Hi, we sell parts to small panel builders, and they keep asking for a short 35 mm DIN rail: the plain kind without a row of slots, ready to screw into a control box. Breakers, relays and terminal blocks of every make have to clip on, so it must follow IEC/EN 60715 TH 35-7.5: 35 mm over the lips, 27 mm outside the trough, 7.5 mm deep, lips 1 mm thick. Some device hooks reach 3.5 mm in from the lip edge. Plan on 200,000 a year. It's a cheap commodity and buyers compare on price. Other lengths will follow if this one sells.

The boxes have a flat upright steel plate with two M6 screws, 212 to 215 mm apart depending on the box. Head and washer are 12 mm across and stand 6.2 mm high, and devices must pass over them. The plate gives us 250 mm of length at most, and the customer wants at least 200 mm of usable row. A full row weighs up to 1.5 kg. If someone pulls a device straight out with 50 N at mid-length, the rail should move less than 0.5 mm and spring back. It also serves as the earth path, so it has to take 1.92 kA for one second, and earth terminals must make contact without scraping. It lives indoors in a closed box and shouldn't need any care against rust.

We're a strip and sheet-metal firm with lasers, press brakes, presses, roll-forming lines and welding. Platers, painters, extruders, machinists and moulders are all close by.

# The design

## What is fixed and what is open

The standard fixes the outside of the section: 35 mm over the lips, 27 mm over the walls, 7.5 mm deep, 1 mm thick. That leaves a trough 25 mm wide and 6.5 mm deep inside. A 6.2 mm head and washer clear the lip faces by 0.3 mm.

I can choose the metal, the bend radius, the length, the way the screws hold the rail, and the process.

Three loads matter:

- **A straight pull of 50 N at mid-length.** The plate backs up a push, so the pull is the bending case.
- **The weight of a full row on an upright plate.** That is 15 N, with its centre perhaps 40 mm out. The tipping moment of 600 N·mm becomes about 19 N on lips some 32 mm apart, or about 9 N at each screw. The straight pull puts 12.5 N on each side of each screw, and the two add on the upper side: about 22 N at each screw.
- **A fault of 1.92 kA for one second** through the section.

## Holding the rail with two screws whose spacing varies

The screws sit 106 to 107.5 mm from the middle of the rail.

| Option | At these spacings | Verdict |
|---|---|---|
| Round holes | Fit one spacing only | Out |
| Closed slots near the ends | In a 225 mm rail, 107.5 + 3.1 leaves 1.9 mm of web beyond the slot. A 5 mm land needs about 231 mm | Works, but uses more strip and needs two slots per rail |
| Open notches in the ends | No land needed. One punched oblong, cut in half, makes a notch in each of two neighbouring rails | Chosen |

Each notch is 6.2 mm wide for the M6 screw and 10 mm deep to its round root. The root centres are 211.2 mm apart, so a pair of screws at 212 mm still fits. At 215 mm the screw centre is 5 mm inside the end, and the 12 mm head overhangs the end by 1 mm.

The notch sides locate the rail crosswise. Friction under the heads holds it lengthwise, and the roots are the final stops.

The length is 225 mm. That leaves 25 mm of the plate's length free and gives lips along the whole rail for devices and end stops.

## Which metal, when the section can't grow

With the outline and thickness fixed, stiffness and fault heating depend on the metal alone. The section has an area of 45.9 mm² and a second moment of about 330 mm⁴ in the direction of the pull.

| Metal | Bending at 50 N over 215 mm | Fault and contact | Verdict |
|---|---|---|---|
| Low-carbon steel | 50 × 215³ / (48 × 210,000 × 330) = 0.15 mm | About 71 K rise | Chosen |
| Aluminium | Three times as much, 0.45 mm | Heating is no problem | Almost at the limit before the ends give at all |
| Stainless steel | Much like steel | Nearly five times the resistivity, so nearly five times the heating | Out, and dearer |

The steel's temperature rise is (1920 / 45.9)² × 0.00015 Ω·mm / 0.0037 J/mm³K ≈ 71 K. Beside a notch the section falls to 39.7 mm² and the same sum gives about 95 K. Both are estimates without cooling.

## Rust protection that still conducts

Paint would insulate the earth terminals. Zinc plating after forming would cover the cut edges too, but it means sending out and handling 200,000 loose rails a year.

Strip that is already galvanised needs no later finish. I choose S250GD with Z140 coating, about 10 µm of zinc a side, counted within the 1 mm thickness. The slit, punched and sheared edges stay bare. They are only 1 mm wide, and the zinc beside them corrodes first, which is enough in a closed indoor box.

## The bend radius: zinc against hooks

The two bends at the web have an inside radius of 1 mm and the two at the lips 0.5 mm. Two demands meet there.

- Zinc crazes if the strip is bent tighter than its own thickness, and a larger radius would be kinder to it.
- Behind each lip, the radius takes room from the device hooks. The lip overhangs the wall by 4 mm, and a 1 mm radius would leave only 3 mm of it flat.

A hook that reaches in 3.5 mm would then meet a rise of 0.13 mm, and with a 1.2 mm radius 0.23 mm. One thickness is too much for that hook, so the two lip bends are 0.5 mm inside: 4 − 0.5 leaves the full 3.5 mm flat. That is tighter than the zinc likes and leaves no room to spare, so a bend trial has to show that neither zinc nor steel cracks and that these hooks seat.

## Where the pull goes

The force runs from the lips through the walls into the web, then through the prongs beside each notch to the screw heads.

- **Rail as a beam:** 50 × 215 / 4 = 2,690 N·mm. At the lip faces, 5 mm from the neutral axis, that is about 41 MPa.
- **Lip under a 6 mm wide terminal:** 25 N at the lip edge, 4.5 mm from the middle of the wall, is 112 N·mm. Over 6 mm of lip alone that is about 112 MPa.
- **Prong at the edge of the screw head:** 12.5 N × 11.5 mm = 144 N·mm from the pull, plus 9.4 N × 10 mm = 94 N·mm from a full row. Over the 10 mm length of the prong alone that is about 143 MPa.

Soft DX51D strip usually yields above 140 MPa. That would do for the beam and the lip, but it leaves the prong no margin on this cautious width, and DX51D carries no guaranteed yield either. So the strip is S250GD: its guaranteed 250 MPa is 1.7 times the 143 MPa, though it springs back more in the rolls and may cost a little more. A pull test with a full row still has to confirm the sum. The prongs add about 0.04 mm to the movement.

## Making 45 km of it a year

200,000 rails of 225 mm use 45 km of strip.

| Process | What it means here | Verdict |
|---|---|---|
| Press brake | Four bends each, 800,000 a year | Too much handling |
| Press tool | Quick, but the tool is tied to its length | Poor fit with the lengths to come |
| Roll forming | Continuous, and a new length changes only the punch and cut spacing | Chosen |

| Piece | Material | Process | What the process asks of the shape |
|---|---|---|---|
| Rail | Galvanised steel S250GD, 1 mm | Slit coil is punched flat, roll-formed and sheared through the oblongs | One symmetric section from end to end, one thickness, identical notches, square ends |

The punch strikes a 20 × 6.2 mm oblong at each cut position while the strip is flat. Its edge stays 8.4 mm from the start of the nearest bend, so forming shouldn't pull the notch out of shape. The last rolls overbend slightly to allow for springback. The rail leaves the line finished.

Only the coil is bought in, slit to width and passivated. The screws belong to the box.

## Fitting it in the box

1. Lay the web on the plate with the lips facing out.
2. Put a screw and washer through each notch, align the rail and tighten.
3. Check that both heads sit below the lip faces.
4. Bond the rail to earth.
5. Clip on the devices, with an end stop at each end of the row.

## Check against the brief

| Target | Verdict |
|---|---|
| TH 35-7.5 section | Met on the four sizes in the brief: 35 / 27 / 7.5 / 1 mm. The bend radii are still to be checked against the standard's drawing |
| Hooks reaching 3.5 mm | Met at the nominal sizes, with nothing to spare: 4 − 0.5 = 3.5 mm of flat lip. The bend trial has to show that the hooks seat |
| Length 250 mm at most, row 200 mm at least | Met: 225 mm, with lips over the full length |
| M6 screws 212 to 215 mm apart | Met at both ends of the range |
| Devices pass over 6.2 mm heads | Met at the nominal depth, with 0.3 mm to spare; forming must not leave the rail under 7.2 mm deep |
| Row of 1.5 kg | Met by calculation: about 56 MPa at the prongs from the row alone |
| 50 N pull, under 0.5 mm | Met by calculation: about 0.2 mm |
| Springs back after the pull | Met by calculation: 143 MPa at the prongs with a full row, against a guaranteed 250 MPa. The pull test is still to be done |
| 1.92 kA for 1 s | To be tested: the estimated rise is about 100 K beside a notch, and the joints need proving |
| Earth contact without scraping | Met: unpainted zinc on both faces |
| No care against rust indoors | To be tested at the cut edges and at the 0.5 mm lip bends |
| 200,000 a year, other lengths later | Met by the choice of process |
| Cheap | Not costed: strip, tooling and line time per rail have to be added up and compared with the price of competing rails before we commit to the tooling |

**Weak spots I accept:**

- The open section is soft in twist, so a sideways pry on one lip moves it more than a straight pull.
- If both screws work loose, the rail can slide until a notch root stops it.
- The 1 mm radius is tight for the zinc, and 0.5 mm at the lips is tighter still, so the bends need a look on each new coil.

The bend trial, the pull test and the tests of fault current and rust have to pass, and the bend radii have to agree with the standard's drawing, before we release the rail: if the hooks don't seat, some of your customers' devices may not clip on properly, and if the prongs yield, a hard pull on a full row could leave the ends bent. Without a passed fault test, the rail can't be sold as an earth path.

design.py (build123d, millimetres) builds the pieces and their assembly, and ends with product, the parts list, where each made piece names the folder of its shop programs. Its other words: bodies: what moves as one, the first standing still; order: each copy with the way it comes from, and how far; stands: false if it is held, hung or bolted down; mounted: what a wall, door or bench holds; carries: the load of its use; yearly: how many are made in a year; spec: the ratings, loads, sizes and flows of such a product.

FILE: design.py
"""Non-slotted top-hat mounting rail, 35 x 7.5, roll-formed from pre-galvanised steel strip."""
from build123d import *


# Section that devices clip onto: IEC/EN 60715 TH 35-7.5
WIDTH = 35  # over the lips
DEPTH = 7.5  # from the back of the web to the face of the lips
TROUGH = 27  # outside the walls
THICKNESS = 1
BEND_RADIUS = 1  # inside, at the web
LIP_BEND_RADIUS = 0.5  # inside, leaves 3.5 mm of each lip flat for device hooks

# Length and fixing
LENGTH = 225
NOTCH_WIDTH = 6.2  # takes an M6 screw
NOTCH_DEPTH = 10  # from the end to the round root

# Middle of the strip in the lips, walls and web
LIP_Z = THICKNESS / 2
WALL_Y = (TROUGH - THICKNESS) / 2
WEB_Z = DEPTH - THICKNESS / 2

MATERIAL = "galvanised steel S250GD"  # EN 10346 +Z140, 10 microns of zinc a side within the thickness


def make_rail():
    """Rail along x, lying on its lips, with a screw notch in each end of the web."""
    with BuildPart() as rail:
        # Top-hat section: lip, wall, web, wall, lip
        with BuildSketch(Plane.YZ):
            with BuildLine():
                # Three runs that meet halfway up the walls, as the lip bends are tighter
                FilletPolyline(
                    (-WIDTH / 2, LIP_Z), (-WALL_Y, LIP_Z), (-WALL_Y, DEPTH / 2),
                    radius=LIP_BEND_RADIUS + THICKNESS / 2,
                )
                FilletPolyline(
                    (-WALL_Y, DEPTH / 2), (-WALL_Y, WEB_Z), (WALL_Y, WEB_Z), (WALL_Y, DEPTH / 2),
                    radius=BEND_RADIUS + THICKNESS / 2,
                )
                FilletPolyline(
                    (WALL_Y, DEPTH / 2), (WALL_Y, LIP_Z), (WIDTH / 2, LIP_Z),
                    radius=LIP_BEND_RADIUS + THICKNESS / 2,
                )
            trace(line_width=THICKNESS)
        extrude(amount=LENGTH / 2, both=True)

        # Screw notches: each is half of a slot that is centred on the cut end
        with BuildSketch(Plane.XY.offset(DEPTH)):
            with Locations((-LENGTH / 2, 0), (LENGTH / 2, 0)):
                SlotOverall(2 * NOTCH_DEPTH, NOTCH_WIDTH)
        extrude(amount=-THICKNESS, mode=Mode.SUBTRACT)
    return rail.part


if __name__ == "__main__":
    rail = make_rail()
    assembly = Compound(children=[
        Location((0, 0, 0)) * rail,  # Rail-1
    ])

product = {
    "name": "DIN rail TH 35-7.5, non-slotted",
    "yearly": 200000,
    "pieces": {"Rail": {"folder": "rail", "material": MATERIAL, "finish": "zinc steel"}},
    "bodies": {"rail": ["Rail-1"]},
    "order": [{"put": ["Rail-1"]}],
    "stands": False,
    "mounted": ["Rail-1"],  # web on an enclosure's plate, by the installer's two screws in the notches
    "carries": [
        {"on": ["Rail-1"], "newtons": 50, "way": [0, -1, 0]},  # a full row of devices, at three times its weight
        {"on": ["Rail-1"], "newtons": 50, "way": [0, 0, 1]},  # the push that clips a device on
        {"on": ["Rail-1"], "newtons": 50, "way": [0, 0, -1]},  # a pull on a device or its wires
    ],
    "spec": {
        "size": [LENGTH, WIDTH, DEPTH],
        "grams": 80,
        "mates": [["Rail-1", "DIN rail"]],
        "ka": 1.92,  # for 1 s as a protective conductor, equal to 16 mm2 of copper (IEC 60947-7-2)
        "watts_lost": 0,  # it is never live and carries no working current
    },
}
